A group of public transport operators is tendering jointly for a flat electric transfer cart that runs on workshop rails. It carries bogies, traction motors and machine parts between bays. The tracks exist. Each rail is one pole of a floating supply, and the cart takes its power from the two rails without ever bridging them.

The shops are dusty and their floors are hosed. One person walks along and drives the cart from a hand-held control, on a cord or by radio. Others walk on both sides and must be able to stop it by hand. The depots' own fitters look after it, so they must reach the electrical equipment without lifting the cart. Bearings, seals and other wearing parts must be obtainable from competing makers. The group needs 120 carts a year.

| Need | Target or limit |
|---|---|
| Payload | 16 t, centred within 200 mm lengthwise and 100 mm crosswise |
| Load's footing | four feet, 200 × 200 mm each |
| Standing overload at acceptance | 1.2 × payload |
| Load bed | at least 3.6 × 1.8 m |
| Whole cart, in running order | at most 4.4 × 2.2 m |
| Deck above rail head | at most 620 mm |
| Lowest point above rail head, wheels excepted | at least 15 mm |
| Empty mass (workshop crane) | at most 6.3 t |
| Track | 1,435 mm gauge, 24 kg/m rail, 51 mm head, slopes to 0.5 % |
| Supply | 36 V AC, 30 to 42 V at the cart, 6.8 kVA |
| Resistance from rail to rail through the cart, electrics unplugged | at least 0.2 MΩ |
| Laden speed | 20 to 30 m/min |
| Laden stop from full speed | within 0.5 m |
| Starts | 60 an hour |

## Design

**1. What the off-centre load does**

I allow 5.5 t for the cart, so 21.5 t rolls. The wheelbase is 3,020 mm and the wheels bear 743 mm from the middle. The worst wheel carries 5.5 × 9.81/4 + 16 × 9.81/4 × (1 + 200/1,510) × (1 + 100/743) = 64 kN. Its bearing, farther out, carries 63 kN. I add a fifth for rail joints.

**2. A deck that takes a foot anywhere**

At the overload a foot presses with 47 kN. The widest gap under the deck is 295 mm, between a rib and a girder. A bare strip as wide as the foot then bends with 47 kN × (295/4 − 200/8) mm = 2.3 kN m. In 19.05 mm plate that is 190 MPa, under the 225 of S235 this thick. A 12.7 mm plate doesn't pass this test. The deck is 4,000 × 2,000 mm, in four quarters that meet over a rib and a cross beam.

**3. Girders that are also the axle guides**

With the overload's feet close together at midspan, each girder bends with 94 kN/2 × 1.41 m, plus 7 kN m from the cart's own weight, or 73 kN m. Straight 200 mm rolled beams would carry that: on 570 cm³ it makes 128 MPa. But their flat undersides offer nothing to take starting and braking thrust, so guides would have to be added and aligned.

I weld two box girders with the deck as top flange. They are 477 mm deep between the axles and step up over them. A bent 12.7 mm seat plate in each step gives the bearing box one face for weight and one for thrust.

The bottom flange sees 73 kN m / 458 mm / 6,000 mm² = 27 MPa. That is far more girder than strength asks. I accept the mass because deck, webs and beams then come from one plate thickness.

The height adds up to 560 mm: 175 to the axle, 113 of box, 22 of shim, pad and seat, 231 of web and 19 of deck.

**4. Keeping the two rails apart**

A plain steel wheelset shorts the rails, so the break must lie in the axle or in the wheels. A joint in the axle would have to carry its full bending moment. I put the break in each wheel: it is bolted to a pressed hub through a phenolic sleeve, two discs and six bushes. The sleeve sees 77 kN / (150 × 37.7 mm) = 14 MPa.

The wheel itself is then the collector. A sprung copper-graphite brush rubs the back of each flange, two to a rail. If one lifts, the other carries the whole current, an estimated 122 A. A 100 A brush wouldn't bear that, so brushes and pigtails are for 150 A, as much as their leads bear. Shoes on the rail would ride in the dirt and hang lower.

**5. Axles that stay whole**

The axles are 101.6 mm bars of 42CrMo4. Bending is 63 kN × 0.125 m × 1.2, plus a flange thrust of 6.4 kN × 0.175 m, or 10.6 kN m. In the 100.66 mm relief that gives 106 MPa. I estimate that the steel endures 135 beside a pressed hub, still to be tested. So no keyway is cut in the axle: hubs hold by a 0.09 mm press, and the reducer by a shrink disc.

Sleeves pressed on the ends carry spherical roller bearings, 110 × 150 × 30 mm. One bearing of each axle locates with 0.4 mm of play, and the other floats.

**6. Enough pull from 36 V**

Rolling at an assumed 1.5 % takes 3.16 kN and the slope 1.05 kN, together 4.2 kN. At 25 m/min that is 1.95 kW after gear losses, so I take a 2.2 kW, 1,500 rpm DC motor.

- **Reducer:** three helical stages, 17:72, 17:65 and 17:69, give 65.7. At 90 % efficiency the axle gets 14.0 × 65.7 × 0.9 = 829 N m, or 4.7 kN. A worm drive at 70 % would leave 3.7 kN, which is too little.
- **Start:** twice the rated torque, 1,657 N m. The last pinion's teeth bend with 15.7 kN / (46 × 3 × 0.30 mm²) = 380 MPa, which suits case-hardened 16MnCr5. The shrink disc is rated at 7 kN m, and I estimate 9 kN m for each hub.
- **Mounting:** a reducer on the frame would need a coupling and alignment after every shimming. Mine hangs on the axle. A rod 280 mm away holds it between two polyurethane buffers, with 1,657/0.28 = 5.9 kN at the start.
- **Brake:** a 25 N m spring-applied disc on the motor gives 25 × 65.7/0.175 = 9.4 kN at the rail.

**7. Electrics in a drawer**

The box hangs under the end opposite the motor and runs out 350 mm on locking slides, until its back is level with the deck's edge. It stays plugged in, and the spare lead lies in two trays.

The rectifier can't return braking energy to the rails, so a chopper on the outside of the box burns some 2.1 kJ a stop. At 60 stops an hour that is 35 W, against its 200 W.

A key selector gives control to the pendant or to the radio, never both. Every stop cuts the contactor and sets the brake.

**8. Leads that cross the frame**

Two steel conduits run through the cross beams, one for the motor cable and one for the 35 mm² brush leads and the lead of lamp and stops. Both rails' leads share a conduit so that their fields cancel. Rubber grommets close the ends.

**Making 120 a year**

- Frame plates: laser-cut S235, for the inner webs S355, with seats and trays bent. Slots and pipe holes have play for rolled stock. Threaded holes are few.
- Wheels and hubs: sand-cast steel, then machined. Wheels are hardened and ground on the tread.
- Bearing boxes: sand-cast ductile iron with 1° of draft and 3 mm of stock on the feet.
- Reducer halves: sand-cast iron. Joint, bearing seats and dowel holes are milled in one set-up, so that any case fits any cover.
- Gears: hobbed, carburised, and ground in the bore.
- Insulation: turned or routed from phenolic laminate.
- Bought: motor, brake, bearings, seals, shrink disc, switchgear, slides, stops, lamp and plugs.

**Assembly and service**

1. Weld the frame upside down on its deck, then paint it.
2. Press gears and bearings on the reducer's shafts, mesh the shafts sideways, and close the housing over them.
3. Bolt each wheel to its hub and test its insulation.
4. Slide the reducer on its axle. Press on hubs and sleeves until each sleeve's lip lands on the axle's end, which sets the gauge. Add bearings and boxes, then motor and brake.
5. Clip up the two stop leads that the reducer will cover, then lower the wheelsets into the frame. Shim the boxes, 0 to 6 mm a foot, until the wheels lie in one plane and the axles are square.
6. Fit torque rod, brushes, leads, lamp, stops and drawer.
7. Turn the cart over, fill the reducer with oil, and test.

**Check against the brief**

| Target | Verdict |
|---|---|
| Payload, off centre | met by calculation: axle 106 MPa; endurance to be tested |
| Feet and overload | met by calculation: deck strip 190 MPa, web above a brush window 218, too near the 225 of S235, so the inner webs are of S355, with 345; to be proved at acceptance |
| Load bed, whole cart | met: 4.0 × 2.0 m for both; handle and stops stay under the deck, and the scanners still to come may stand out 0.2 m at each end |
| Deck height | met: 560 mm |
| Lowest point | met with new wheels: 21 mm at the seat plates beside the rails, 18 where no shims are needed; tread wear eats into this, so shim up or change wheels before 15 |
| Empty mass | met: about 4.0 t of plates and bars in the frame and 1 t for the rest, so at most the 5.5 t allowed, against 6.3 |
| Track | gauge met, with 11 mm of flange play; slope to be tested: 4.7 kN against 4.2 at the assumed rolling resistance |
| Supply | estimated 122 A, 4.4 kVA at the rating; twice the torque near full speed would take some 8.8, so the controller's ramp must be set to stay within 6.8; to be tested |
| Insulation | to be tested: 0.5 MΩ a wheel gives 0.5 from rail to rail, less what leaks through the brush plates |
| Speed | 25 m/min at the rating; to be tested at the track's far end |
| Laden stop | about 0.28 m downhill, if the driven wheels grip at 0.10; to be tested |
| 60 starts an hour | chopper suffices; motor heating to be tested |
| Dust and splashes | sealed bearing boxes, IP54 filters, IP66 side stops; motor, brake, beacon, pendant, radio transmitter and the devices in the box's front have no class of protection yet, which must be specified in their orders; to be tested |
| Electrics without lifting | met for the box, by the drawer; not shown for the motor's brushes, 0.2 m in from the cart's end, where the reach to the far ones must be worked out; missed for the wheels' brushes, which need hatches in the deck, with covers, and the inner webs that lose deck beside them, worked out for a 47 kN foot |
| Control by cord or radio | met: by the pendant on its cord, or by a hand-held transmitter with the same keys, speed knob and stop, bought with the receiver |
| Wearing parts | met for the reducer's bearings, seals and the standard brush section, and for the wheels, as I hand the buyers their drawing with the first cart, to ask any maker; axle bearings, of a narrow series that few makers list, buffers, the motor's brushes and the brake's disc to be checked |
| Stop by hand from both sides | two stops on each side, one near each end, all four in one chain; but at 0.37 m above the rail head they are lower than the 0.6 m that ISO 13850 advises, so higher ones must be worked out, perhaps on posts at the deck's ends, where the bed has 0.2 m to spare |
| 120 carts a year | not shown: that is one every two working days, and the hours for welding and machining must be worked out |

Other weak spots:

- There is no obstacle sensor. Each end needs a safety scanner that stops travel toward it but lets the cart back away, its field worked out from the measured stop.
- The frame is stiff and has no springs, so a twisted track unloads a wheel. As that could derail it, the twist it bears must be worked out and the tracks measured.
- The wheels' brushes can only be changed with the cart lifted.
- Taking off a wheel needs a puller, and taking off the reducer a press.

The model that follows has neither the hatches nor the scanners yet. It mustn't be released without them, or before the twist and the stops' height are worked out.

design.py (build123d, millimetres) builds the pieces and their assembly, and ends with product, the parts list, where each made piece names the folder of its shop programs. Its other words: bodies: what moves as one, the first standing still; joins: how the copies of a body hold; joints: a tree, each at 0 in the pose drawn; holds_by: the pair that keeps a setting, or hand, or load; stops: copies that meet at the end of a range; couples: gears, screws, belts and cables; rolls: how it runs on the floor; cables: drawn only; order: each copy with the way it comes from, and how far; show: about six seconds of the product at work; along: threaded on before the wire is fixed; carries: the load of its use; yearly: how many are made in a year; spec: the ratings, loads, sizes and flows of such a product; drives: what moves each axis; tools: tool points with their payload; tolerances: datums, sizes and fits that matter, by piece. Part 1 of 4:

FILE: design.py
"""KPDZ-16T transfer cart: 16 t, fed with 36 V through its rails. x across the track, y along it; the drive end is -y."""
import math
from functools import cache

from build123d import *


# ---------------------------------------------------------------- main sizes
DECK_L, DECK_W, DECK_OVER_RAIL = 4000, 2000, 560
GAUGE, SIDE_PLAY, WHEELBASE = 1435, 11, 3020  # standard gauge, 24 kg/m rail
TREAD_R, FLANGE_R, FLANGE_T, WHEEL_W = 175, 192, 20, 108
AXLE_Y, AXLE_Z = WHEELBASE / 2, FLANGE_R  # the cart stands on its flanges
DECK_Z = AXLE_Z - TREAD_R + DECK_OVER_RAIL
WHEEL_X = (GAUGE - SIDE_PLAY) / 2 - FLANGE_T  # back of the wheel
SIDES = ENDS = (-1, 1)
CORNERS = [(side, end) for end in ENDS for side in SIDES]
BEARING_FIT, SLIP = 0.01, 0.05  # on the shaft's diameter; the bearings' outer rings slide in H7 seats
PITCH = {3: 0.5, 4: 0.7, 5: 0.8, 6: 1, 8: 1.25, 10: 1.5, 12: 1.75, 16: 2, 20: 2.5}
CLEAR = {3: 3.4, 5: 5.5, 6: 6.6, 8: 9, 10: 11, 12: 13.5, 16: 17.5, 20: 22}
LOCK_NUT = {12: 14.4, 16: 19.6, 20: 24}  # height with the nylon collar
HEX = {6: (10, 4, 5.2), 8: (13, 5.3, 6.8), 10: (16, 6.4, 8.4), 12: (18, 7.5, 10.8), 16: (24, 10, 14.8), 20: (30, 12.5, 18)}  # flats, head, nut
WASHER = {6: (6.4, 12, 1.6), 8: (8.4, 24, 2), 20: (21, 37, 3)}  # ISO 7089; M8 is ISO 7093
DRAFT, POCKET_DRAFT, CAST_STOCK = 1, 1.5, 3

# ---------------------------------------------------------------- frame
HEAVY, PLATE, LIGHT, SHIM_T = 19.05, 12.7, 6.35, 3.04  # plate thicknesses; deck, girders and beams are cut from one
UNDER = DECK_Z - HEAVY
SKIRT_H, SKIRT_T, SKIRT_X, SKIRT_L = 114.3, 9.525, 996, 3996
SKIRT_IN, SKIRT_Z = SKIRT_X - SKIRT_T, UNDER - SKIRT_H
END_Y = 1988  # outer face of the end plate
INSIDE_Y = END_Y - PLATE
LOBE_Z, LOBE_X, ARCH_X, ARCH_Z = 312, 597, 462, 404
WEB_X, EDGE_X, FLANGE_Z, FLANGE_IN = 868, 915, 100, 600
GIRDER_W = 224  # between the webs of the box girder, whose top flange is the deck
INNER_X = WEB_X - HEAVY - GIRDER_W
WEB_OUT, WEB_IN, WEB_Z = WEB_X + HEAVY / 2, INNER_X - HEAVY / 2, FLANGE_Z + HEAVY
MID_Y, WHEEL_GAP_Y = 1280, 1310  # ends of the middle webs, and of the flange before the wheel
BOX_TOP, BOX_SIDE, BOX_FOOT, BOX_BOLT = 113, 100, 148, 120  # bearing box, from the axle
SEAT_W, SEAT_R, SEAT_FOOT_Z = 2 * (EDGE_X - WEB_X), 22, 38  # seats and boxes end 21 and 27 above the rail; the rest clears 50
SEAT_STACK = SHIM_T + LIGHT + PLATE  # shim, pad and seat plate
SEAT_Z, SEAT_Y = AXLE_Z + BOX_TOP + SEAT_STACK, AXLE_Y - BOX_SIDE - SEAT_STACK  # its two faces toward the web
PAD_W, PAD_L, PAD_END = 80, 190, 33
WINDOW_W, WINDOW_H = 72, 48
GUSSET_YS, SHELF_Z = (1526, 1776), 198
LIFT_D, LIFT_AT, LIFT_KNEE_Z = 50, (946, 396), 392
TOE_Y, TOE_KNEE_Y, TOE_NOTCH = 1205, 1285, (44, 30.5)
BEAM_YS = [MID_Y * k / 3 for k in range(-3, 4)]  # cross beams and diaphragms
BEAM_HOLE_D, BEAM_HOLE_AT = 120, (450, 290)
END_BEAM_Y, END_BEAM_Z = 1610, 348
RIB_H, RIB_T, RIB_XS = 152.4, 25.4, (-308, 0, 308)  # one flat bar gives the deck ribs and the cross beams' flanges
SLOT_PLAY, PIPE_HOLE, SNIPE = 3, 54, 20  # room for rolled bar and pipe in a weldment; clipped corners pass the fillets
CONDUIT_D, CONDUIT_WALL, CONDUIT_XS, CONDUIT_Z, CONDUIT_Y = 47.625, 3.2, (-230, 0), 305, 1330  # for the motor's cable, and for both rails' leads and the lamp's
PIPE_DROP = (PIPE_HOLE - CONDUIT_D) / 2  # the frame is welded upside down, so each pipe lies on the deck's side of its holes
MOTOR_CABLE, POWER, DUMP, LEAD, SIGNAL = 24, 12, 9, 7, 5  # 2 x 25 + 6 x 1.5 mm2; 35 mm2; 16 mm2; control cables outside and inside the box
CLIP_T, CLIP_W, CLIP_REACH, CLIP_TAP = 2.5, 15, 24, 13  # DIN 3016 clips under the end beams and deck ribs
RAIL_CLIP_X, LOOP_CLIP_X, RIB_CLIP_Y = 480, 545, 1420
STOP_CLIP_XS = (-372, -420)  # for the left stops' leads: across the cart, and to the conduit
CLIP_XS = (-LOOP_CLIP_X, -RAIL_CLIP_X, CONDUIT_XS[0], RAIL_CLIP_X, LOOP_CLIP_X, *STOP_CLIP_XS)
LANE_R, GROMMET_GRIP = 10.5, 0.3  # leads in a conduit

# ---------------------------------------------------------------- wheelset; z runs outward from the back of the wheel
# The seats bend with 61 MPa under a centred 16 t, and with 104 (10.6 kN m) when it stands off centre, a flange bears and a rail joint strikes.
# 42CrMo4 endures 135 even at a plain pressed seat. Nothing is cut across the axle.
AXLE_D, HUB_BORE, JOURNAL_BORE, DRIVE_BORE = 101.6, 101.3, 100.6, 101.5
HUB_PRESS, JOURNAL_PRESS = 0.09, 0.06  # a hub holds 9 kN m by its press, five times the starting torque; no mill here could cut a keyseat in the axle
WAIST_L, WAIST_RUN, OVERHANG = 30, 4, 3  # hubs and shrink joint overhang their seats, which stand between reliefs; these are as deep as the grinder goes
NOSE_L, NOSE_ANGLE, LIP_R, LIP_T = 2, 30, 36, 6  # the nose leads hub and sleeve on
HUB_SEAT, JOURNAL_SEAT, DRIVE_SEAT = HUB_BORE + HUB_PRESS, JOURNAL_BORE + JOURNAL_PRESS, DRIVE_BORE - SLIP
RIM_R, WEB_BACK, WEB_FRONT, WEB_PAD = 145, 42, 80, 3
HUB_FROM, HUB_TO, COLLAR_R, BARREL_R, HUB_R, HUB_FLANGE_T = -34, 86, 65, 75, 132, 18
SLEEVE_R, SLEEVE_PRESS, DISC_R, DISC_T, CLAMP_R = 82, 0.1, 140, 5, 136
HUB_FACE, CLAMP_Z = WEB_BACK - DISC_T, WEB_FRONT + DISC_T
WHEEL_BOLTS, WHEEL_BOLT_R, BUSH_D = 6, 116, 20
RECESS_DRAFT, RECESS_R = 4, 6
AXLE_BEARING, RACE_R = (110, 150, 30), 71  # 23922 with C3 clearance, as the sleeve under it swells when it is pressed on
BOX_R, BOX_W, FOOT_T, BOX_CORNER, BOX_WAIST = 96, 84, 25, 26, 15
FOOT_FLAT, FLAT_CUTTER, FOOT_HOLE = 98, 15.875, 25  # milled flat under each bolt's washer; the wide hole lets the other foot be shimmed
COVER_T, COVER_SCREWS, COVER_SCREW_R, COVER_TAP = 10, 6, 86, 18
SPIGOT_L, FLOAT = (BOX_W - AXLE_BEARING[2]) / 2, 3
LOCATING_T = 2.8  # the locating bearing keeps end play, so that both covers seat on the box
AXLE_SEAL = (120, 140, 12)
BEARING_X = WEB_X - AXLE_BEARING[2] / 2
JOURNAL_END = WEB_X + AXLE_BEARING[2] / 2 - 1  # short of the ring, so that the end disc clamps it
AXLE_HALF = JOURNAL_END - LIP_T
END_DISC_T, END_SCREWS, END_SCREW_R, END_TAP = 15, 3, 24, 26
NIPPLE_ANGLE = -40
HUB_SEAT_XS = (WHEEL_X + HUB_FROM + OVERHANG, WHEEL_X + HUB_TO - OVERHANG)

# ---------------------------------------------------------------- reducer; origin on the axle in the split, z toward the motor
SPLIT_X, INPUT_AT, THIRD_DROP = -420, (-200, 0), 40
HELIX, PRESSURE, BACKLASH = 12, 20, 0.08  # backlash in modules
GEARS = {  # module, teeth, hand, from, to
    "input pinion": (1.5, 17, 1, 22, 46), "first gear": (1.5, 72, -1, 24, 44),
    "second pinion": (2, 17, -1, -11, 24), "second gear": (2, 65, 1, -8, 20),
    "third pinion": (3, 17, 1, -65, -13), "output gear": (3, 69, -1, -62, -16)}
CASE_FLOOR, CASE_BACK, CASE_PAD, CASE_BOSS = 48, 71, 74, 84
LID_FLOOR, LID_BACK, LID_BOSS, LID_NOSE, LID_FEET = -68, -94, -104, -22, -132
CASE_H, CASE_WALL, TAIL, KNEE, NOSE, NOSE_H, TUB, TUB_H = 119.5, 7, 125, -220, -295, 95, -240, 30
OUTPUT_BOSS_R, NECK_R, FOOT_SIZE = 88, 85, (40, 36)
CASE_SCREWS = [(s, k * v) for s, v in ((105, 100), (-68, 106), (-204, 104), (-278, 79)) for k in (1, -1)]
CASE_DOWELS, PRY_NOTCHES, PRY_NOTCH = [(111, 74), (-240, -101)], [(76, CASE_H), (-262, -CASE_H + 12)], (24, 3)
CASE_SEAT, CASE_TAP = CASE_BACK - 4, 16
DOWEL_D, DOWEL_L, DOWEL_OUT = 8, 40, 26  # the dowels guide the case before it meets the bearings
DOWEL_PLAY, DOWEL_ZONE = 0.07, 0.05  # they are tight in the lid and slide in the case; the zone of each hole's position
OUTPUT_BEARING, THIRD_BEARING, SECOND_BEARING = (120, 150, 16), (35, 72, 17), (25, 52, 15)
TAIL_BEARING, INPUT_BEARING = (17, 47, 14), (45, 75, 16)
OUTPUT_SEAL, INPUT_SEAL = (120, 140, 12), (45, 62, 8)
RELIEF_STEP, RELIEF_DEPTH = 4, 2  # under a blind seat, clear of the inner ring
END_FLOAT = 0.3  # of each shaft, in the seat on the motor's side
INPUT_HOLE, REGISTER_D, REGISTER_H = 56, 90, 3
ADAPTER_SCREW_R, ADAPTER_SCREW_TURN, ADAPTER_TAP = 62, 5, 12  # turned to pass between the bearing seats; blind, so that no oil follows them
BELL_FLOOR, BELL_R, MOTOR_FACE, INPUT_BEARING_Z = 124, 74, 160, 90
MOTOR_SPIGOT_L, SHIELD_GAP = 4, 3  # the input shaft turns clear of the motor's end shield
INPUT_END = MOTOR_FACE - MOTOR_SPIGOT_L - SHIELD_GAP
MOTOR_FLANGE_R, MOTOR_FLANGE_T, MOTOR_BOLT_R, MOTOR_SPIGOT_R, MOTOR_HOLE = 125, 14, 107.5, 90, 14.5  # IEC flange FF215
MOTOR_SHAFT_D, MOTOR_SHAFT_L = 28, 60
KEYWAY_END, RUN_OUT_D = 103, 36  # the motor's keyway ends in a groove at the bottom of the socket
HOLLOW_FROM, HOLLOW_TO, GRIP_TO, FREE_BORE = -152, 88, -90, 104  # the hollow shaft grips the ground seat; beyond the step its bore stands clear of the axle
GUIDE_BUSH, GUIDE_PRESS = (102.1, 108, 20), 0.06  # 0.25 of play a side, as the bending axle leaves the grip's line by up to 0.19 there
GEAR_COLLAR, HOLLOW_R = (68, 5), 62.5  # behind the output gear; the bearing's shoulder passes the second gear
SHRINK_DISC, SHRINK_BOLTS, SHRINK_BOLT_R = (OUTPUT_BEARING[0], 200, 39), 9, 79
KEYS = {  # DIN 6885: seat, width, height, depth in the shaft, length, middle
    "first": (28, 8, 7, 4, 16, 34), "second": (40, 12, 8, 5, 25, 6),
    "output": (130, 20, 12, 7.5, 40, -39), "motor": (MOTOR_SHAFT_D, 8, 7, 4, 50, 130)}
KEY_TOP, GEAR_PRESS = 0.3, {"first": 0.04, "second": 0.06, "output": 0.08}
ROD_AT, LUG_R, LUG_T, LUG_V, LUG_HOLE = (-280, -70), 35, 26, 4, 22  # torque lug: along the cart, along the axle
BUFFER_D, BUFFER_FREE, BUFFER_H, CUP_D, CUP_T, ROD_FOOT_Z, ROD_L = 66, 44, 40, 78, 9.53, 110, 285  # the lock nuts squeeze each buffer by a tenth
BRACKET_Z, BRACKET_LAND, TUBE_D, TUBE_WALL = 350, 45, 25.4, 3.2
PLUG_AT, PLUG_D, PLUG_WALL = (-10, 26), 16, 13
GATE_V, GATE_PAD = 70, (2, 60, 22)  # on the tail, where the foundry's gate is milled off
TAG_SIZE, TAG_T, TAG_Z = (42, 150), 0.76, 45
MOTOR_R, SHIELD_SEAM, BAND_FROM, BAND_TO, MOTOR_L, POLE_SCREWS = 90, 55, 248, 302, 312, (100, 180)
BRAKE_R, BRAKE_L, BRAKE_SCREW_R, BRAKE_DISC, BRAKE_KEY, BRAKE_OUTLET = 80, 60, 70, (8, 18), 6, 60
TERMINAL_BOX, TERMINAL_BOX_Z, GLAND_RISE, GLAND_L = (90, 55, 100), 195, 30, 28  # on top of the motor
MOTOR_KW, MOTOR_RPM, EFFICIENCY = 2.2, 1500, 0.9

# ---------------------------------------------------------------- pickup and electrics
BRUSH, BRUSH_R, BRUSH_PLAY = (32, 25, 50), 168, 0.2  # IEC 60136 brush section
HOLDER, HOLDER_GAP, HOLDER_SCREW, CREEP = (63.5, 38.1), 4, 24, 8
TERMINAL_UP, TERMINAL_TAP, FIXING_UP, FIXING_TAP = 9, 20, -11, 15  # each end of the holder has a terminal, and below it a screw of its own to the plate
HOLDER_L = WHEEL_X - HOLDER_GAP - WEB_IN
BRUSH_PLATE, BRUSH_PLATE_SCREW, PIGTAIL_HOLE = (146, 76, 12), 58, 10
TERMINAL_D, TERMINAL_HOLE, TERMINAL_FLANGE, TERMINAL_GAP = 14, 15, (24, 3), 3  # the bush stands free of the plate, whatever the sheet's thickness
TERMINAL_H, TERMINAL_WASHER = TERMINAL_GAP + TERMINAL_FLANGE[1], (8.4, 18, 2)  # DIN 6796, drawn pressed flat
SPRING_D, SPRING_WIRE, SPRING_COILS, SPRING_FREE = 23, 1.4, 7, 86  # 28 N on a new brush, 16 N (20 kPa) on one that is half worn
SPRING_L = WHEEL_X - BRUSH[2] - WEB_IN
LAMP_AT, LAMP_R, LAMP_H, LAMP_FOOT_R, LAMP_FOOT_T, LAMP_SCREW_R = (452, -1900, 408), 50, 138, 66, 6, 59
LAMP_BRACKET_W = 140
SHEET_T, SHEET_R = 1.9, 3
HANGER_X, HANGER_L, HANGER_Z, HANGER_H = RIB_XS[-1] + RIB_T / 2, 340, 283, 217
SLIDE, SLIDE_TRAVEL, RUNNER, TONGUE, SLIDE_PLAY = (19.1, 500, 53), 350, (9, 32), (4, 140, 42), 0.1
SLIDE_Z, SLIDE_FRONT, SLIDE_SCREWS, SLIDE_SHIM_L = 153, 160, (-120, 0, 120), 280  # from the middle of the box's floor
TRAY, TRAY_AT = (2 * (HANGER_X - SHEET_T - SLIDE[0]), 300, 215), (0, 1800, 165)
RIM, RIM_W, RIM_T = (TRAY[0] - 2 * SHEET_T, TRAY[1] - 2 * SHEET_T), 16, 4.76
GASKET_T, GASKET_SQUEEZED, LID_LIP, LID_PLAY = 3, 2, 22, 1.5
LID_SCREWS = [*[(x, end * (RIM[1] - RIM_W) / 2) for end in ENDS for x in (-255, -85, 85, 255)], *[(side * (RIM[0] - RIM_W) / 2, 0) for side in SIDES]]
PANEL, PANEL_SCREWS = (562, 262), [(x, y) for x in (-90, 90) for y in (-120, 120)]
FLOOR_Z, LID_Z = SHEET_T + LIGHT, TRAY[2] + GASKET_SQUEEZED + SHEET_T
SOCKET_Z, SOCKET_BACK, SOCKET_NOSE, SOCKET_COLLAR = 90, 14, 15, 3
SOCKETS = {  # thread, the plug's length, and side and y of each; no plug fits another kind's socket
    "Power": (24, 60, [(-1, -35), (1, -35)]), "Motor": (42, 70, [(-1, -105)]), "Lamp": (12, 45, [(1, -105)]), "Signal": (16, 50, [(1, 30)])}
LOOP_Y, LOOPS = 1955, {"Power": (405, 485, 1950), "Motor": (446, 597, 1900), "Lamp": (450, 560, 1876)}  # the service loops beside the box: their two legs' x, and their far end
PAN_X, PAN_YS, PAN_Z, PAN_LIP, PAN_LAP = 325, (1635, 1970), 196, 24, 30  # the trays that they lie in; the plugs pass over the lips
PAN_W, PAN_L = WEB_IN - PAN_X, PAN_YS[1] - PAN_YS[0]
STOP_Y, STOP_Z, STOP_X, STOP_BRACKET = 1876, 390, 904, (116, 108)  # a stop at each end of either side, under the deck's overhang and within reach from beside the track
STOP_BOX, STOP_EAR, STOP_GLAND, STOP_PIPE_Z, STOP_PIPE_OUT = (72, 72, 62), 44, (16, 14, 36), 500, 15  # gland: across, high, from the back
FAN, FAN_Z, FAN_PITCH, FAN_HOLE = (120, 120, 25), 72, 105, 4.4
FILTER, FILTER_XS, FILTER_FOOT, VENT_D, LOUVRES = (126, 126, 12), (20, 190), 4, 114, (11, 8)  # inlet and outlet, in the box's back
BREAKER, BREAKER_AT, BREAKER_WINDOW, BREAKER_SCREWS, BREAKER_STUDS, BREAKER_STUD_L = (52, 80, 60), (235, 145), (52.5, 46), (26, 68), (26, 60), 16
DEVICE_Z, DEVICE_D, METER_D = 155, 22, 52  # IEC 60947-5-1 holes of 22.5
DEVICES = {"Voltmeter": (-135, DEVICE_Z), "Pilot lamp": (-45, DEVICE_Z), "Key selector": (45, DEVICE_Z), "Stop button": (135, DEVICE_Z), "Antenna": (185, 88)}
HANDLE_D, HANDLE_SPAN, HANDLE_OUT, HANDLE_R, HANDLE_Z, HANDLE_TAP = 9.525, 130, 36, 15, 112, 12
DEVICE_BACK, UNIT_FOOT, STUD_H, CAN_D = 34, 4, 8, 64
UNITS = {  # place on the panel, size, terminals on top
    "Rectifier": ((FILTER_XS[0], -45), (110, 110, 80), {"AC1": (16, 20), "AC2": (16, -20), "+": (-16, 20), "-": (-16, -20)}),
    "Contactor": ((8, 82), (62, 56, 90), {"in": (16, -10), "out": (-16, -10), "coil": (16, 18)}),
    "Capacitor": ((-165, 62), (198, 132, 105), {"+ in": (66, 30), "- in": (66, -30), "+ out": (20, 30), "- out": (-50, -30)}),
    "Fuse": ((10, 32), (80, 28, 34), {"in": (28, 0), "out": (-28, 0)}),
    "Controller": ((-174, -68), (180, 120, 66), {"B+": (70, 10), "B-": (-10, 10), "A1": (20, -20), "A2": (20, -48), "field": (-25, -20), "signal": (70, -40)}),
    "Control fuse": ((240, 2), (36, 56, 60), {"in1": (-9, 16), "in2": (9, 16), "out1": (-9, -16), "out2": (9, -16)}),
    "Converter": ((143, 14), (64, 70, 32), {"in1": (20, 0), "in2": (20, 20), "out": (-20, 0)}),
    "Receiver": ((150, 92), (84, 76, 52), {"signal": (-10, -24), "aerial": (30, -28)})}
CHOPPER, CHOPPER_AT, CHOPPER_SCREWS, CHOPPER_TAP = (200, 110, 45), (-164, 110), (176, 86), 10  # outside the box's back, so that its heat stays out
CHOPPER_STUDS, CHOPPER_COLLAR, CHOPPER_STUD_L, CHOPPER_FINS = {"+": (40, 140), "-": (-40, 140)}, 20, 14, (16, 12)  # from its middle, and above the box's floor
BOARD, BOARD_AT, BOARD_INSET, STANDOFF_H = (170, 100, 1.6), (190, -78), 5, 12
BOARD_HOLES = [(i * (BOARD[0] / 2 - BOARD_INSET), k * (BOARD[1] / 2 - BOARD_INSET)) for i in (-1, 0, 1) for k in SIDES]
BOARD_PLUGS = {name: (x, y) for y, row in ((42, {"J1": -67, "J2": -51, "J10": -32.5, "J9": -14, "J8": 27, "J5": 61}), (-42, {"J4": -51, "J7": -17, "J3": 28, "J6": 63})) for name, x in row.items()}
PENDANT, HOLSTER, HOLSTER_T, HOLSTER_R = (64, 230, 52), (140, 250, 24), 3.04, 3.2
COIL_R, COIL_PITCH, COIL_TURNS = 24, 10, 20  # the pendant's spiral lead, 3 m long


# ---------------------------------------------------------------- worked out from the sizes
def polar(radius, angle):
    return radius * math.cos(math.radians(angle)), radius * math.sin(math.radians(angle))


def circle_of(count, radius, start=0):
    return [polar(radius, start + 360 * k / count) for k in range(count)]


def corners_of(width, height):
    return [(i * width / 2, k * height / 2) for k in SIDES for i in SIDES]


def pitch_radius(gear):
    return GEARS[gear][0] * GEARS[gear][1] / 2 / math.cos(math.radians(HELIX))


def tip_radius(gear):
    return pitch_radius(gear) + GEARS[gear][0]


def twist(gear, z):
    return math.degrees(GEARS[gear][2] * (z - GEARS[gear][3]) * math.tan(math.radians(HELIX)) / pitch_radius(gear))


def direction(a, b):
    return math.degrees(math.atan2(b[1] - a[1], b[0] - a[0]))


def meshed(gear, at, turned, pinion, pinion_at):
    """The angle at which a pinion's tooth stands in its gear's gap."""
    line, z = direction(at, pinion_at), GEARS[gear][3]
    angle = line + 180 + (180 - GEARS[gear][1] * (turned - line)) / GEARS[pinion][1] - twist(pinion, z)
    return angle % (360 / GEARS[pinion][1])


STAGES = [("input pinion", "first gear"), ("second pinion", "second gear"), ("third pinion", "output gear")]
CENTRES = [pitch_radius(a) + pitch_radius(b) for a, b in STAGES]
RATIOS = [GEARS[b][1] / GEARS[a][1] for a, b in STAGES]
RATIO = math.prod(RATIOS)  # 65.7: 22.8 rpm, 25 m/min
THIRD_AT = (-math.sqrt(CENTRES[2] ** 2 - THIRD_DROP ** 2), -THIRD_DROP)
SPAN = math.dist(INPUT_AT, THIRD_AT)
SECOND_WAY = direction(INPUT_AT, THIRD_AT) + math.degrees(math.acos((CENTRES[0] ** 2 + SPAN ** 2 - CENTRES[1] ** 2) / (2 * CENTRES[0] * SPAN)))
SECOND_AT = tuple(a + b for a, b in zip(INPUT_AT, polar(CENTRES[0], SECOND_WAY)))
THIRD_TURN = meshed("output gear", (0, 0), 0, "third pinion", THIRD_AT)
SECOND_TURN = meshed("second gear", THIRD_AT, THIRD_TURN, "second pinion", SECOND_AT)
INPUT_TURN = meshed("first gear", SECOND_AT, SECOND_TURN, "input pinion", INPUT_AT)
ADAPTER_SCREWS = circle_of(4, ADAPTER_SCREW_R, ADAPTER_SCREW_TURN)
AXLE_TORQUE = 9550 * MOTOR_KW / MOTOR_RPM * RATIO * EFFICIENCY
ROD_X, ROD_Y = SPLIT_X + ROD_AT[1], -AXLE_Y + ROD_AT[0]
LUG_LOW, LUG_HIGH = AXLE_Z + LUG_V - LUG_T / 2, AXLE_Z + LUG_V + LUG_T / 2
TUBE_Z = LUG_HIGH + BUFFER_H + CUP_T
MOTOR_GLAND, BRAKE_GLAND = [(x, MOTOR_R + GLAND_RISE, TERMINAL_BOX_Z + way * (TERMINAL_BOX[2] / 2 + GLAND_L)) for x, way in ((0, -1), (TERMINAL_BOX[0] / 3, 1))]
STOP_PIPE_L = WEB_OUT - WEB_IN + 2 * STOP_PIPE_OUT
LEAN = math.tan(math.radians(DRAFT))

# ---------------------------------------------------------------- half sections of round pieces: radius, z, chamfer
def ring_section(bore, outside, low, high, edge=0.5):
    return [(bore / 2, low, edge), (outside / 2, low, edge), (outside / 2, high, edge), (bore / 2, high, edge)]


def journal(bearing):
    return (bearing[0] + BEARING_FIT) / 2


def gear_seat(key):
    return (KEYS[key][0] + GEAR_PRESS[key]) / 2


def gear_blank(gear, key):
    low, high = GEARS[gear][3:]
    return [(KEYS[key][0] / 2, low, 1), (tip_radius(gear), low), (tip_radius(gear), high), (KEYS[key][0] / 2, high, 1)]


def pinion_blank(gear, below, above):
    low, high = GEARS[gear][3:]
    return [(below, low), (tip_radius(gear), low), (tip_radius(gear), high), (above, high)]


TREAD = [(FLANGE_R - 3, 0), (FLANGE_R, 3), (FLANGE_R, FLANGE_T - 7), (FLANGE_R - 3, FLANGE_T - 3), (TREAD_R + 3, FLANGE_T),
         (TREAD_R, FLANGE_T + 3), (TREAD_R, WHEEL_W - 2), (TREAD_R - 2, WHEEL_W)]
WEB_SECTION = [(0, WEB_BACK), (HUB_R + WEB_PAD, WEB_BACK, WEB_PAD), (HUB_R + WEB_PAD, WEB_FRONT, WEB_PAD), (0, WEB_FRONT)]
HUB_SECTION = [(HUB_BORE / 2, HUB_FROM, 1), (COLLAR_R, HUB_FROM, 2), (COLLAR_R, HUB_FACE - HUB_FLANGE_T, 5), (HUB_R, HUB_FACE - HUB_FLANGE_T, 1.5),
               (HUB_R, HUB_FACE, 1), (BARREL_R + SLEEVE_PRESS / 2, HUB_FACE), (BARREL_R + SLEEVE_PRESS / 2, HUB_TO, 1.5), (HUB_BORE / 2, HUB_TO, 1)]
SLEEVE_SECTION = ring_section(2 * BARREL_R, 2 * SLEEVE_R + SLEEVE_PRESS, WEB_BACK, WEB_FRONT - 0.3, 1)
BUSH_SECTION = [(6.25, WEB_BACK), (BUSH_D / 2 - SLIP, WEB_BACK, 0.5), (BUSH_D / 2 - SLIP, WEB_FRONT - 0.3, 0.5), (6.25, WEB_FRONT - 0.3)]
JOURNAL_SECTION = [(JOURNAL_BORE / 2, HUB_TO, 1.5), (AXLE_SEAL[0] / 2, HUB_TO, 1), (AXLE_SEAL[0] / 2, BEARING_X - WHEEL_X, 1.5), (journal(AXLE_BEARING), BEARING_X - WHEEL_X),
                   (journal(AXLE_BEARING), JOURNAL_END - WHEEL_X, 1), (LIP_R, JOURNAL_END - WHEEL_X, 0.5), (LIP_R, AXLE_HALF - WHEEL_X), (JOURNAL_BORE / 2, AXLE_HALF - WHEEL_X)]
SPIGOT_R, SPIGOT_BORE_R = (AXLE_BEARING[1] - SLIP) / 2, 71
BLIND_COVER_SECTION = [(0, 0), (SPIGOT_BORE_R, 0, 2), (SPIGOT_BORE_R, FLOAT - SPIGOT_L, 0.5), (SPIGOT_R, FLOAT - SPIGOT_L, 1), (SPIGOT_R, 0), (BOX_R - 1, 0, 0.5),
                       (BOX_R - 1, COVER_T, 1.5), (72, COVER_T), (68, COVER_T + 3), (0, COVER_T + 3)]
SEAL_COVER_SECTION = [(AXLE_SEAL[0] / 2 + 1.5, COVER_T, 0.5), (AXLE_SEAL[0] / 2 + 1.5, COVER_T - 5), (AXLE_SEAL[1] / 2, COVER_T - 5), (AXLE_SEAL[1] / 2, -10), (SPIGOT_BORE_R, -13),
                      (SPIGOT_BORE_R, FLOAT - SPIGOT_L, 0.5), (SPIGOT_R, FLOAT - SPIGOT_L, 1), (SPIGOT_R, 0), (BOX_R - 1, 0, 0.5), (BOX_R - 1, COVER_T, 1.5)]
THIRD_SECTION = [(0, LID_FLOOR - THIRD_BEARING[2]), (journal(THIRD_BEARING), LID_FLOOR - THIRD_BEARING[2], 1), (journal(THIRD_BEARING), LID_FLOOR), (21, LID_FLOOR),
                 *pinion_blank("third pinion", 21, 22), (22, GEARS["second gear"][3]), (gear_seat("second"), GEARS["second gear"][3]),
                 (gear_seat("second"), GEARS["second gear"][4] - 0.5, 1), (journal(THIRD_BEARING), GEARS["second gear"][4] - 0.5),
                 (journal(THIRD_BEARING), CASE_FLOOR + THIRD_BEARING[2], 1), (0, CASE_FLOOR + THIRD_BEARING[2])]
SECOND_SECTION = [(0, LID_FLOOR - SECOND_BEARING[2]), (journal(SECOND_BEARING), LID_FLOOR - SECOND_BEARING[2], 1), (journal(SECOND_BEARING), LID_FLOOR), (14.5, LID_FLOOR),
                  *pinion_blank("second pinion", 14.5, gear_seat("first")), (gear_seat("first"), GEARS["first gear"][4] - 0.5, 0.5), (journal(SECOND_BEARING), GEARS["first gear"][4] - 0.5),
                  (journal(SECOND_BEARING), CASE_FLOOR + SECOND_BEARING[2], 1), (0, CASE_FLOOR + SECOND_BEARING[2])]
NECK, NECK_TO, SOCKET_FLOOR = 11, 66, MOTOR_FACE - MOTOR_SHAFT_L - 3
INPUT_SECTION = [(0, LID_FLOOR - TAIL_BEARING[2]), (journal(TAIL_BEARING), LID_FLOOR - TAIL_BEARING[2], 1), (journal(TAIL_BEARING), LID_FLOOR), (NECK, LID_FLOOR),
                 *pinion_blank("input pinion", NECK, NECK), (NECK, NECK_TO), (tip_radius("input pinion"), NECK_TO), (26, INPUT_BEARING_Z - 9), (26, INPUT_BEARING_Z, 0.5), (journal(INPUT_BEARING), INPUT_BEARING_Z),
                 (journal(INPUT_BEARING), INPUT_END, 1.5), (MOTOR_SHAFT_D / 2, INPUT_END, 1), (MOTOR_SHAFT_D / 2, SOCKET_FLOOR), (0, SOCKET_FLOOR)]
HOLLOW_SECTION = [(DRIVE_BORE / 2, HOLLOW_FROM, 1), (journal(OUTPUT_BEARING), HOLLOW_FROM, 1.5), (journal(OUTPUT_BEARING), GEARS["output gear"][3] + 0.5),
                  (gear_seat("output"), GEARS["output gear"][3] + 0.5, 1), (gear_seat("output"), GEARS["output gear"][4]), (GEAR_COLLAR[0], GEARS["output gear"][4], 0.5),
                  (GEAR_COLLAR[0], GEARS["output gear"][4] + GEAR_COLLAR[1], 0.5), (HOLLOW_R, GEARS["output gear"][4] + GEAR_COLLAR[1]),
                  (HOLLOW_R, CASE_FLOOR, 0.5), (journal(OUTPUT_BEARING), CASE_FLOOR), (journal(OUTPUT_BEARING), HOLLOW_TO, 1.5), (GUIDE_BUSH[1] / 2, HOLLOW_TO, 1),
                  (GUIDE_BUSH[1] / 2, HOLLOW_TO - GUIDE_BUSH[2]), (FREE_BORE / 2, HOLLOW_TO - GUIDE_BUSH[2]), (FREE_BORE / 2, GRIP_TO + 3), (DRIVE_BORE / 2, GRIP_TO)]
FLANGE_BACK, INPUT_SEAT_Z = MOTOR_FACE - MOTOR_FLANGE_T, INPUT_BEARING_Z + INPUT_BEARING[2] + END_FLOAT
ADAPTER_SECTION = [(INPUT_BEARING[1] / 2, CASE_PAD - REGISTER_H + 0.5, 1), ((REGISTER_D - SLIP) / 2, CASE_PAD - REGISTER_H + 0.5, 0.5), ((REGISTER_D - SLIP) / 2, CASE_PAD), (NECK_R, CASE_PAD, 1),
                   (NECK_R, FLANGE_BACK, 4), (MOTOR_FLANGE_R, FLANGE_BACK, 2), (MOTOR_FLANGE_R, MOTOR_FACE, 1), (MOTOR_SPIGOT_R, MOTOR_FACE, 0.5), (MOTOR_SPIGOT_R, MOTOR_FACE - 5),
                   (BELL_R, MOTOR_FACE - 5, 1), (BELL_R, BELL_FLOOR, 2), (INPUT_SEAL[1] / 2, BELL_FLOOR, 1), (INPUT_SEAL[1] / 2, BELL_FLOOR - INPUT_SEAL[2] - 1),
                   (INPUT_SEAL[1] / 2 - 3, BELL_FLOOR - INPUT_SEAL[2] - 1), (INPUT_SEAL[1] / 2 - 3, INPUT_SEAT_Z + 2), (INPUT_BEARING[1] / 2 - 3, INPUT_SEAT_Z + 2),
                   (INPUT_BEARING[1] / 2 - 3, INPUT_SEAT_Z), (INPUT_BEARING[1] / 2, INPUT_SEAT_Z)]
RINGS = {
    "locating ring": ring_section(2 * SPIGOT_BORE_R, AXLE_BEARING[1] - 0.4, 0, LOCATING_T, 0.3),
    "first spacer": ring_section(SECOND_BEARING[0] + 0.1, 33, GEARS["first gear"][4], CASE_FLOOR, 0.3),
    "second spacer": ring_section(THIRD_BEARING[0] + 0.1, 46, GEARS["second gear"][4], CASE_FLOOR),
    "output spacer": [(OUTPUT_BEARING[0] / 2 + 0.05, LID_FLOOR, 0.5), (GEAR_COLLAR[0], LID_FLOOR, 3), (GEAR_COLLAR[0], GEARS["output gear"][3], 0.3), (OUTPUT_BEARING[0] / 2 + 0.05, GEARS["output gear"][3], 0.5)],
    "guide bush": ring_section(GUIDE_BUSH[0], GUIDE_BUSH[1] + GUIDE_PRESS, HOLLOW_TO - GUIDE_BUSH[2], HOLLOW_TO)}
TERMINAL_SECTION = [(CLEAR[8] / 2, -BRUSH_PLATE[2]), (TERMINAL_D / 2, -BRUSH_PLATE[2], 0.3), (TERMINAL_D / 2, TERMINAL_GAP), (TERMINAL_FLANGE[0] / 2, TERMINAL_GAP, 0.3),
                    (TERMINAL_FLANGE[0] / 2, TERMINAL_H, 0.3), (CLEAR[8] / 2, TERMINAL_H)]
END_DISC_SECTION = [(0, 0), (AXLE_SEAL[0] / 2, 0, 0.5), (AXLE_SEAL[0] / 2, END_DISC_T, 1), (0, END_DISC_T)]


# ---------------------------------------------------------------- features
ON, BELOW = (Align.CENTER, Align.CENTER, Align.MIN), (Align.CENTER, Align.CENTER, Align.MAX)


def chamfered(section):
    """The corners of a half section, with its chamfers worked in."""
    points = []
    for before, here, after in zip([section[-1], *section], section, [*section[1:], section[0]]):
        for other in (before, after) if len(here) > 2 else (None,):
            share = here[2] / math.dist(here[:2], other[:2]) if other else 0
            points.append(tuple(here[i] + share * ((other or here)[i] - here[i]) for i in (0, 1)))
    return points


def outline(points, plane=Plane.XY, radius=0):
    with BuildSketch(plane) as sketch:
        with BuildLine():
            Polyline(*points, close=True)
        make_face()
        if radius:
            fillet(sketch.vertices(), radius)
    return sketch.sketch


def half_section(section):
    return outline(chamfered(section), Plane.XZ)


def both_sides(points, axis=0):
    """An outline and its mirror image."""
    return [*points, *[(-x, y) if axis == 0 else (x, -y) for x, y in reversed(points)]]


def drill(diameter, depth):
    Cylinder(diameter / 2, depth, align=BELOW, mode=Mode.SUBTRACT)


def tap(size, depth):
    """A blind thread, with its core hole three pitches deeper."""
    drill(size, depth)
    drill(size - PITCH[size], depth + 3 * PITCH[size])


def lead_in(diameter, size=0.5):
    Cone(diameter / 2, diameter / 2 + size, size, align=BELOW, mode=Mode.SUBTRACT)


def at_level(points, z, up=True):
    return Locations(*[Location((x, y, z), (0 if up else 180, 0, 0)) for x, y in points])


@cache
def hexagon(flats, height, z=0):
    """A hexagon with its corners chamfered at 30 degrees."""
    corner, edge = flats / math.sqrt(3), flats * (1 / 3 - math.sqrt(3) / 6)
    with BuildPart() as part:
        with BuildSketch(Plane.XY.offset(z)):
            RegularPolygon(flats / 2, 6, major_radius=False, rotation=30)
        extrude(amount=height)
        revolve(outline([(0, z), (flats / 2 - 0.2, z), (corner + 0.2, z + edge + 0.2), (corner + 0.2, z + height - edge - 0.2), (flats / 2 - 0.2, z + height), (0, z + height)], Plane.XZ), Axis.Z, mode=Mode.INTERSECT)
    return part.part.rotate(Axis.Z, 30)


def folded(low, high, legs, thickness, radius, plane=Plane.XZ):
    """The section of a sheet that lies from low to high, with a leg bent up at either end (0: none)."""
    with BuildSketch(plane) as sketch:
        for inset, mode in ((0, Mode.ADD), (thickness, Mode.SUBTRACT)):
            left, right = low + inset if legs[0] else low - inset, high - inset if legs[1] else high + inset
            round_ = radius + thickness - inset
            with BuildLine():
                start, stop = (left, max(legs) + inset), (right, max(legs) + inset)
                if legs[0]:
                    Line(start, (left, inset + round_))
                    RadiusArc((left, inset + round_), (left + round_, inset), -round_)
                else:
                    Line(start, (left, inset))
                Line((left + round_ * bool(legs[0]), inset), (right - round_ * bool(legs[1]), inset))
                if legs[1]:
                    RadiusArc((right - round_, inset), (right, inset + round_), -round_)
                    Line((right, inset + round_), stop)
                else:
                    Line((right, inset), stop)
                Line(stop, start)
            make_face(mode=mode)
    return sketch.sketch


def teeth(gear):
    """A helical involute gear, with a tooth on +x at its lower face."""
    module, count, _, low, high = GEARS[gear]
    pitch, angle = pitch_radius(gear), math.atan(math.tan(math.radians(PRESSURE)) / math.cos(math.radians(HELIX)))
    base, root, tip = pitch * math.cos(angle), pitch - 1.25 * module, pitch + module
    involute = lambda a: math.tan(a) - a
    half = lambda r: math.degrees(math.pi / 2 / count - BACKLASH * module / 2 / pitch + involute(angle) - involute(math.acos(min(base / r, 1))))
    foot = max(base, root)
    radii = [foot + (tip - foot) * (k / 5) ** 1.5 for k in range(6)]
    edges = []
    for k in range(count):
        middle = 360 * k / count
        for way in (-1, 1):
            edges.append(Edge.make_spline([Vector(*polar(r, middle + way * half(r)), low) for r in radii]))
            if base > root:
                edges.append(Edge.make_line(*[Vector(*polar(r, middle + way * half(foot)), low) for r in (root, base)]))
        edges.append(Edge.make_three_point_arc(*[Vector(*polar(tip, middle + way * half(tip)), low) for way in (-1, 0, 1)]))
        edges.append(Edge.make_three_point_arc(*[Vector(*polar(root, middle + a), low) for a in (half(foot), 180 / count, 360 / count - half(foot))]))
    return Solid.extrude_linear_with_rotation(Face(Wire(edges)), (0, 0, low), (0, 0, high - low), twist(gear, high))


def key_outline(key, play=0):
    shaft, width, _, depth, length, middle = KEYS[key]
    with BuildSketch(Plane.YZ.offset(shaft / 2 - depth)) as sketch:
        with Locations((0, middle)):
            SlotOverall(length - play, width - play / 10, rotation=90)
    return sketch.sketch


def keyway_reach(key):
    shaft, _, height, depth = KEYS[key][:4]
    return shaft / 2 - depth + height + KEY_TOP


def keyway(key, low, high):
    with Locations((0, 0, low)):
        Box(keyway_reach(key), KEYS[key][1], high - low, align=(Align.MIN, Align.CENTER, Align.MIN), mode=Mode.SUBTRACT)


# ================================================================ frame
def make_deck_plate():  # a quarter of the deck, which is larger than the laser's table
    with BuildPart() as part:
        Box(DECK_W / 2, DECK_L / 2, HEAVY)
    return part.part


def make_skirt():
    with BuildPart() as part:
        Box(SKIRT_L, SKIRT_H, SKIRT_T)
    return part.part


def make_end_plate():
    with BuildPart() as part:
        extrude(outline(both_sides([(ARCH_X, ARCH_Z), (LOBE_X, LOBE_Z), (EDGE_X, LOBE_Z), (SKIRT_IN, SKIRT_Z), (SKIRT_IN, UNDER)])), PLATE / 2, both=True)
    return part.part


def make_middle_web():  # the webs are butt welded behind the lifting gussets
    with BuildPart() as part:
        with Locations((0, (WEB_Z + UNDER) / 2)):
            Box(2 * MID_Y, UNDER - WEB_Z, HEAVY)
    return part.part


def make_outer_web():
    with BuildPart() as part:
        with BuildSketch() as sketch:
            Polygon((MID_Y, WEB_Z), (SEAT_Y, WEB_Z), (SEAT_Y, SEAT_Z), (INSIDE_Y, SEAT_Z), (INSIDE_Y, UNDER), (MID_Y, UNDER), align=None)
            fillet(sketch.vertices().sort_by_distance((SEAT_Y, SEAT_Z, 0))[0], SEAT_R + PLATE)
            with Locations((AXLE_Y + BOX_BOLT, SEAT_Z)):  # window for the bearing box's nut
                RectangleRounded(WINDOW_W, 2 * WINDOW_H, 8, mode=Mode.SUBTRACT)
            with Locations((STOP_Y, STOP_PIPE_Z - PIPE_DROP)):  # for a stop's conduit, behind the skirt
                Circle(PIPE_HOLE / 2, mode=Mode.SUBTRACT)
        extrude(amount=HEAVY / 2, both=True)
    return part.part


def make_inner_web():
    with BuildPart() as part:
        with BuildSketch() as sketch:
            Polygon((MID_Y, WEB_Z), (WHEEL_GAP_Y, WEB_Z), (SEAT_Y, LOBE_Z), (INSIDE_Y, LOBE_Z), (INSIDE_Y, UNDER), (MID_Y, UNDER), align=None)
            fillet(sketch.vertices().sort_by_distance((SEAT_Y, LOBE_Z, 0))[0], 60)
            with Locations((AXLE_Y, AXLE_Z + BRUSH_R)):  # window and threads for the brush holder
                RectangleRounded(HOLDER[0] + 2 * CREEP, HOLDER[1] + 2 * CREEP, CREEP, mode=Mode.SUBTRACT)
                with GridLocations(2 * BRUSH_PLATE_SCREW, 1, 2, 1):
                    Circle(4, mode=Mode.SUBTRACT)
            with Locations((STOP_Y, STOP_PIPE_Z - PIPE_DROP)):  # for a stop's conduit
                Circle(PIPE_HOLE / 2, mode=Mode.SUBTRACT)
        extrude(amount=HEAVY / 2, both=True)
    return part.part


def make_bottom_flange():
    half = [(FLANGE_IN, WHEEL_GAP_Y), (EDGE_X - SEAT_W, WHEEL_GAP_Y), (EDGE_X - SEAT_W, SEAT_Y), (EDGE_X, SEAT_Y)]
    with BuildPart() as part:
        extrude(outline(both_sides([(y, x) for x, y in half])), HEAVY / 2, both=True)
    return part.part


def make_diaphragm():  # the clipped corners pass the long welds and vent the girder
    with BuildPart() as part:
        with BuildSketch() as sketch:
            with Locations((0, (WEB_Z + UNDER) / 2)):
                Rectangle(GIRDER_W, UNDER - WEB_Z)
            chamfer(sketch.vertices(), SNIPE)
        extrude(amount=HEAVY / 2, both=True)
    return part.part


def make_seat_plate():  # x runs from the back of the short leg toward the cart's end, z down from the top
    with BuildPart() as part:
        extrude(folded(0, INSIDE_Y - SEAT_Y, (SEAT_Z - SEAT_FOOT_Z, 0), PLATE, SEAT_R), SEAT_W / 2, both=True)
        with Locations((AXLE_Y + BOX_BOLT - SEAT_Y, 0, PLATE), Location((PLATE, 0, SEAT_Z - AXLE_Z + BOX_BOLT), (0, 90, 0))):
            drill(CLEAR[20], PLATE)
    return part.part


def seat_strip(thickness):
    with BuildPart() as part:
        with BuildSketch():
            with Locations((PAD_END - PAD_L / 2, 0)):
                RectangleRounded(PAD_L, PAD_W, 5)
            Circle(CLEAR[20] / 2, mode=Mode.SUBTRACT)
        extrude(amount=thickness / 2, both=True)
    return part.part


def make_seat_pad():  # each pair is welded on last, clamped square on a dummy box
    return seat_strip(LIGHT)


def make_seat_shim():  # the middle of a set from 0 to 6, picked to bring the wheels into one plane and the axles square, as no mill here takes the frame
    return seat_strip(SHIM_T)


def make_lifting_gusset():
    with BuildPart() as part:
        extrude(outline([(WEB_OUT, WEB_Z), (EDGE_X - 2, WEB_Z), (SKIRT_IN, LIFT_KNEE_Z), (SKIRT_IN, UNDER), (WEB_OUT, UNDER)]), PLATE / 2, both=True)
        with Locations(LIFT_AT):
            Hole(LIFT_D / 2)
    return part.part


def make_gusset():
    with BuildPart() as part:
        extrude(outline([(WEB_OUT, SEAT_Z), (EDGE_X - 2, SEAT_Z), (SKIRT_IN, SKIRT_Z), (SKIRT_IN, UNDER), (WEB_OUT, UNDER)]), PLATE / 2, both=True)
    return part.part


def make_shelf_rib():
    with BuildPart() as part:
        Box(EDGE_X - WEB_OUT, SEAT_Y - MID_Y - PLATE / 2, PLATE)
    return part.part

def make_toe():  # props the seat plate under the flange
    with BuildPart() as part:
        extrude(outline([(TOE_Y, FLANGE_Z), (TOE_Y, FLANGE_Z - 5), (TOE_KNEE_Y, SEAT_FOOT_Z), (SEAT_Y, SEAT_FOOT_Z), (SEAT_Y, FLANGE_Z)]), PLATE / 2, both=True)
        with Locations((SEAT_Y, AXLE_Z - BOX_BOLT)):  # holds the lower M20 nut by its flats
            Box(2 * TOE_NOTCH[0], TOE_NOTCH[1], PLATE, mode=Mode.SUBTRACT)
    return part.part


def beam_outline(low):
    """The slots drop loosely over the untacked ribs, which are then wedged against one flank and welded; their clipped mouths lead the beam on."""
    with BuildSketch() as sketch:
        with Locations((0, (low + UNDER) / 2)):
            Rectangle(2 * WEB_IN, UNDER - low)
        with Locations(*[(x + SLOT_PLAY / 2, UNDER) for x in RIB_XS]):
            Rectangle(RIB_T + SLOT_PLAY, 2 * (RIB_H + SLOT_PLAY), mode=Mode.SUBTRACT)
        chamfer(sketch.vertices().group_by(Axis.Y)[-1], SNIPE)
    return sketch.sketch


def make_cross_beam():
    with BuildPart() as part:
        extrude(beam_outline(WEB_Z + RIB_T), HEAVY / 2, both=True)
        with Locations(*[(side * BEAM_HOLE_AT[0], BEAM_HOLE_AT[1]) for side in SIDES]):
            Hole(BEAM_HOLE_D / 2)
        with Locations(*[(x, CONDUIT_Z - PIPE_DROP) for x in CONDUIT_XS]):
            Hole(PIPE_HOLE / 2)
    return part.part


def make_beam_flange():
    with BuildPart() as part:
        Box(2 * WEB_IN, RIB_H, RIB_T)
    return part.part


def make_end_beam():
    with BuildPart() as part:
        extrude(beam_outline(END_BEAM_Z), HEAVY / 2, both=True)
        with Locations(*[Location((x + CLIP_REACH, END_BEAM_Z, 0), (90, 0, 0)) for x in CLIP_XS]):
            tap(6, CLIP_TAP)
    return part.part


def make_deck_rib():
    with BuildPart() as part:
        Box(2 * INSIDE_Y, RIB_H, RIB_T)
        with Locations(*[Location((end * (RIB_CLIP_Y + CLIP_REACH), -RIB_H / 2, 0), (90, 0, 0)) for end in ENDS]):
            tap(6, CLIP_TAP)
    return part.part


def pipe(length):
    with BuildPart() as part:
        Cylinder(CONDUIT_D / 2, length)
        Hole(CONDUIT_D / 2 - CONDUIT_WALL)
    return part.part


def make_conduit():
    return pipe(2 * CONDUIT_Y)


def make_stop_conduit():  # takes a stop's two leads through the girder
    return pipe(STOP_PIPE_L)


def make_stop_bracket():  # stands on the seat plate
    with BuildPart() as part:
        with BuildSketch() as sketch:
            with Locations((0, SEAT_Z - STOP_Z)):
                Rectangle(*STOP_BRACKET, align=(Align.CENTER, Align.MIN))
            fillet(sketch.vertices().group_by(Axis.Y)[-1], 6)
            with GridLocations(2 * STOP_EAR, 1, 2, 1):
                Circle(2.5, mode=Mode.SUBTRACT)
        extrude(amount=LIGHT / 2, both=True)
    return part.part


def make_torque_bracket():  # in the corner of inner web and end beam, about the rod
    web, beam = -WEB_IN - ROD_X, -END_BEAM_Y - HEAVY / 2 - ROD_Y
    with BuildPart() as part:
        extrude(outline([(web, -BRACKET_LAND), (BRACKET_LAND / 2, -BRACKET_LAND), (BRACKET_LAND, -BRACKET_LAND / 2), (BRACKET_LAND, beam), (web + 15, beam), (web, beam - 15)]), HEAVY / 2, both=True)
        Hole(CLEAR[16] / 2)
    return part.part


def make_lamp_bracket():
    reach = INSIDE_Y + LAMP_AT[1]
    with BuildPart() as part:
        with BuildSketch() as sketch:
            Rectangle(LAMP_BRACKET_W, 2 * reach)
            fillet(sketch.vertices().group_by(Axis.Y)[-1], 20)
            Circle(10, mode=Mode.SUBTRACT)
            with Locations(*circle_of(3, LAMP_SCREW_R, 90)):
                Circle(2.5, mode=Mode.SUBTRACT)
        extrude(amount=LIGHT / 2, both=True)
    return part.part


def slide_strip(length, height, middle, thickness):
    """A plate behind a slide's rail, with its bolt holes on the x axis."""
    with BuildPart() as part:
        with BuildSketch():
            with Locations((0, middle)):
                RectangleRounded(length, height, 6)
            with Locations(*[(y, 0) for y in SLIDE_SCREWS]):
                Circle(CLEAR[6] / 2, mode=Mode.SUBTRACT)
        extrude(amount=thickness / 2, both=True)
    return part.part


def make_box_hanger():  # carries a slide of the electrical box
    return slide_strip(HANGER_L, HANGER_H, HANGER_Z + HANGER_H / 2 - TRAY_AT[2] - SLIDE_Z, LIGHT)


def make_slide_shim():  # the middle of a set from 0 to 4, which takes up what welding and bending leave between rail and hanger
    return slide_strip(SLIDE_SHIM_L, SLIDE[2], 0, SHEET_T)


def make_holster():  # a tray for the pendant and its lead
    width, length, height = HOLSTER
    bend = HOLSTER_T + HOLSTER_R
    with BuildPart() as part:
        extrude(folded(-width / 2, width / 2, (height, height), HOLSTER_T, HOLSTER_R), length / 2 - bend, both=True)
        extrude(folded(-length / 2, length / 2, (height, height), HOLSTER_T, HOLSTER_R, Plane.YZ), width / 2 - bend, both=True)
    return part.part


def make_cable_tray():  # carries the drawer's service loops; its tall leg, on +x, is welded to the inner web, and its corners drain
    bend, tall = HOLSTER_T + HOLSTER_R, LOBE_Z + PAN_LAP - PAN_Z
    with BuildPart() as part:
        extrude(folded(-PAN_W / 2, PAN_W / 2, (tall, tall), HOLSTER_T, HOLSTER_R), PAN_L / 2 - bend, both=True)
        with Locations((0, 0, PAN_LIP)):
            Box(PAN_W, PAN_L, tall, align=(Align.MAX, Align.CENTER, Align.MIN), mode=Mode.SUBTRACT)
        extrude(folded(-PAN_L / 2, PAN_L / 2, (PAN_LIP, PAN_LIP), HOLSTER_T, HOLSTER_R, Plane.YZ), PAN_W / 2 - bend, both=True)
    return part.part


# ================================================================ wheelsets
def wheel_hollows(stock=0):
    """The cast hollows in the two faces of the wheel."""
    slope = math.tan(math.radians(RECESS_DRAFT))
    with BuildPart() as part:
        for mouth, floor in ((WHEEL_W + stock, WEB_FRONT - WEB_PAD), (-stock, WEB_BACK + WEB_PAD)):
            foot = RIM_R + (stock - abs(mouth - floor)) * slope
            with BuildSketch(Plane.XZ) as sketch:
                with BuildLine():
                    Polyline((0, mouth), (RIM_R + stock * slope, mouth), (foot, floor), (0, floor), close=True)
                make_face()
                fillet(sketch.vertices().sort_by_distance((foot, floor, 0))[0], RECESS_R)
            revolve(axis=Axis.Z)
    return part.part


def make_wheel():
    with BuildPart() as part:
        revolve(half_section([(0, 0), *TREAD, (0, WHEEL_W)]), Axis.Z)
        add(wheel_hollows(), mode=Mode.SUBTRACT)
        revolve(half_section(WEB_SECTION), Axis.Z)  # machined pads for the insulating discs
        Hole(SLEEVE_R)
        with Locations(Location((0, 0, WEB_BACK), (180, 0, 0))):
            lead_in(2 * SLEEVE_R, 1)
        with at_level(circle_of(WHEEL_BOLTS, WHEEL_BOLT_R), WEB_FRONT):
            drill(BUSH_D, WEB_FRONT)
            lead_in(BUSH_D)
    return part.part


def make_hub():
    with BuildPart() as part:
        revolve(half_section(HUB_SECTION), Axis.Z)
        with at_level(circle_of(WHEEL_BOLTS, WHEEL_BOLT_R), HUB_FACE):
            drill(CLEAR[12], HUB_FLANGE_T)
    return part.part


def make_insulating_sleeve():  # shut in between the two discs
    with BuildPart() as part:
        revolve(half_section(SLEEVE_SECTION), Axis.Z)
    return part.part


def wheel_ring(radius, thickness):
    with BuildPart() as part:
        with BuildSketch():
            Circle(radius)
            Circle(BARREL_R + 0.3, mode=Mode.SUBTRACT)
            with PolarLocations(WHEEL_BOLT_R, WHEEL_BOLTS):
                Circle(CLEAR[12] / 2, mode=Mode.SUBTRACT)
        extrude(amount=thickness / 2, both=True)
    return part.part


def make_insulating_disc():  # one on each face of the web; it stands out past the steel for creepage
    return wheel_ring(DISC_R, DISC_T)


def make_clamp_ring():  # spreads the bolts' load on the outer disc
    return wheel_ring(CLAMP_R, LIGHT)


def make_insulating_bush():
    with BuildPart() as part:
        revolve(half_section(BUSH_SECTION), Axis.Z)
    return part.part


def raised(diameter, low, high):
    """A seat, with the ramps that lead up to it from the reliefs."""
    return [(JOURNAL_SEAT / 2, low - WAIST_RUN), (diameter / 2, low), (diameter / 2, high), (JOURNAL_SEAT / 2, high + WAIST_RUN)]


def axle_seats(driven):
    """The ground profile of each end of an axle, from the bar's skin outward: relief, hub seat and sleeve seat. The driven one has the shrink joint's seat on the left."""
    grip = raised(DRIVE_SEAT, -SPLIT_X - GRIP_TO + OVERHANG, -SPLIT_X - HOLLOW_FROM - OVERHANG)
    profiles = []
    for side in SIDES:
        seats = [*grip * (driven and side < 0), *raised(HUB_SEAT, *HUB_SEAT_XS), (JOURNAL_SEAT / 2, AXLE_HALF)]
        start = seats[1][1] - WAIST_L
        profiles.append([(radius, side * z) for radius, z in [(AXLE_D / 2, start), (JOURNAL_SEAT / 2, start + 2 * WAIST_RUN), *seats]][::side])
    return profiles


def axle(driven):  # from straightened, centreless-ground h9 bar; its end faces stand for shoulders, as the lathe takes only 300
    with BuildPart() as part:
        Cylinder(AXLE_D / 2, 2 * AXLE_HALF)
        for profile in axle_seats(driven):
            revolve(half_section([*profile, (AXLE_D, profile[-1][1]), (AXLE_D, profile[0][1])]), Axis.Z, mode=Mode.SUBTRACT)
        for side in SIDES:
            nose = [(JOURNAL_SEAT / 2, AXLE_HALF - NOSE_L), (JOURNAL_SEAT / 2 - NOSE_L * math.tan(math.radians(NOSE_ANGLE)), AXLE_HALF), (AXLE_D, AXLE_HALF)]
            revolve(half_section([(radius, side * z) for radius, z in nose]), Axis.Z, mode=Mode.SUBTRACT)
            with at_level(circle_of(END_SCREWS, END_SCREW_R, -90), side * AXLE_HALF, side > 0):
                tap(10, END_TAP)
    return part.part


def make_drive_axle():
    return axle(True)


def make_idle_axle():
    return axle(False)


# The sleeve pushes the hub the last of its way, until its lip lands on the axle's end face: that sets the gauge and the bearing's place.
def make_journal_sleeve():  # gives the axle its bearing seat, shoulder and seal track, which no lathe here could turn on it
    with BuildPart() as part:
        revolve(half_section(JOURNAL_SECTION), Axis.Z)
    return part.part


def make_end_disc():
    with BuildPart() as part:
        revolve(half_section(END_DISC_SECTION), Axis.Z)
        with Locations(*circle_of(END_SCREWS, END_SCREW_R, -90)):
            Hole(CLEAR[10] / 2)
    return part.part


def box_outline(stock=0):
    """The corner box seen along the axle, with stock on the faces of its feet."""
    top, side, under, inside = BOX_TOP + stock, BOX_SIDE + stock, BOX_TOP - FOOT_T - stock, BOX_SIDE - FOOT_T - stock
    root = lambda height: (BOX_R - height * math.sin(math.radians(BOX_WAIST))) / math.cos(math.radians(BOX_WAIST))
    belly = polar(BOX_R / math.cos(math.radians(45 + BOX_WAIST)), -45)
    with BuildSketch() as sketch:
        Polygon((-side, -BOX_FOOT), (-inside, -BOX_FOOT), (-inside, -root(inside)), belly, (root(under), under), (BOX_FOOT, under), (BOX_FOOT, top),
                (BOX_CORNER - side, top), (-side, top - BOX_CORNER), align=None)
        corners = sketch.vertices().sort_by_distance((*belly, 0))
        fillet(corners[1:], 6)
        fillet(sketch.vertices().sort_by_distance((*belly, 0))[0], BOX_R)
    return sketch.sketch
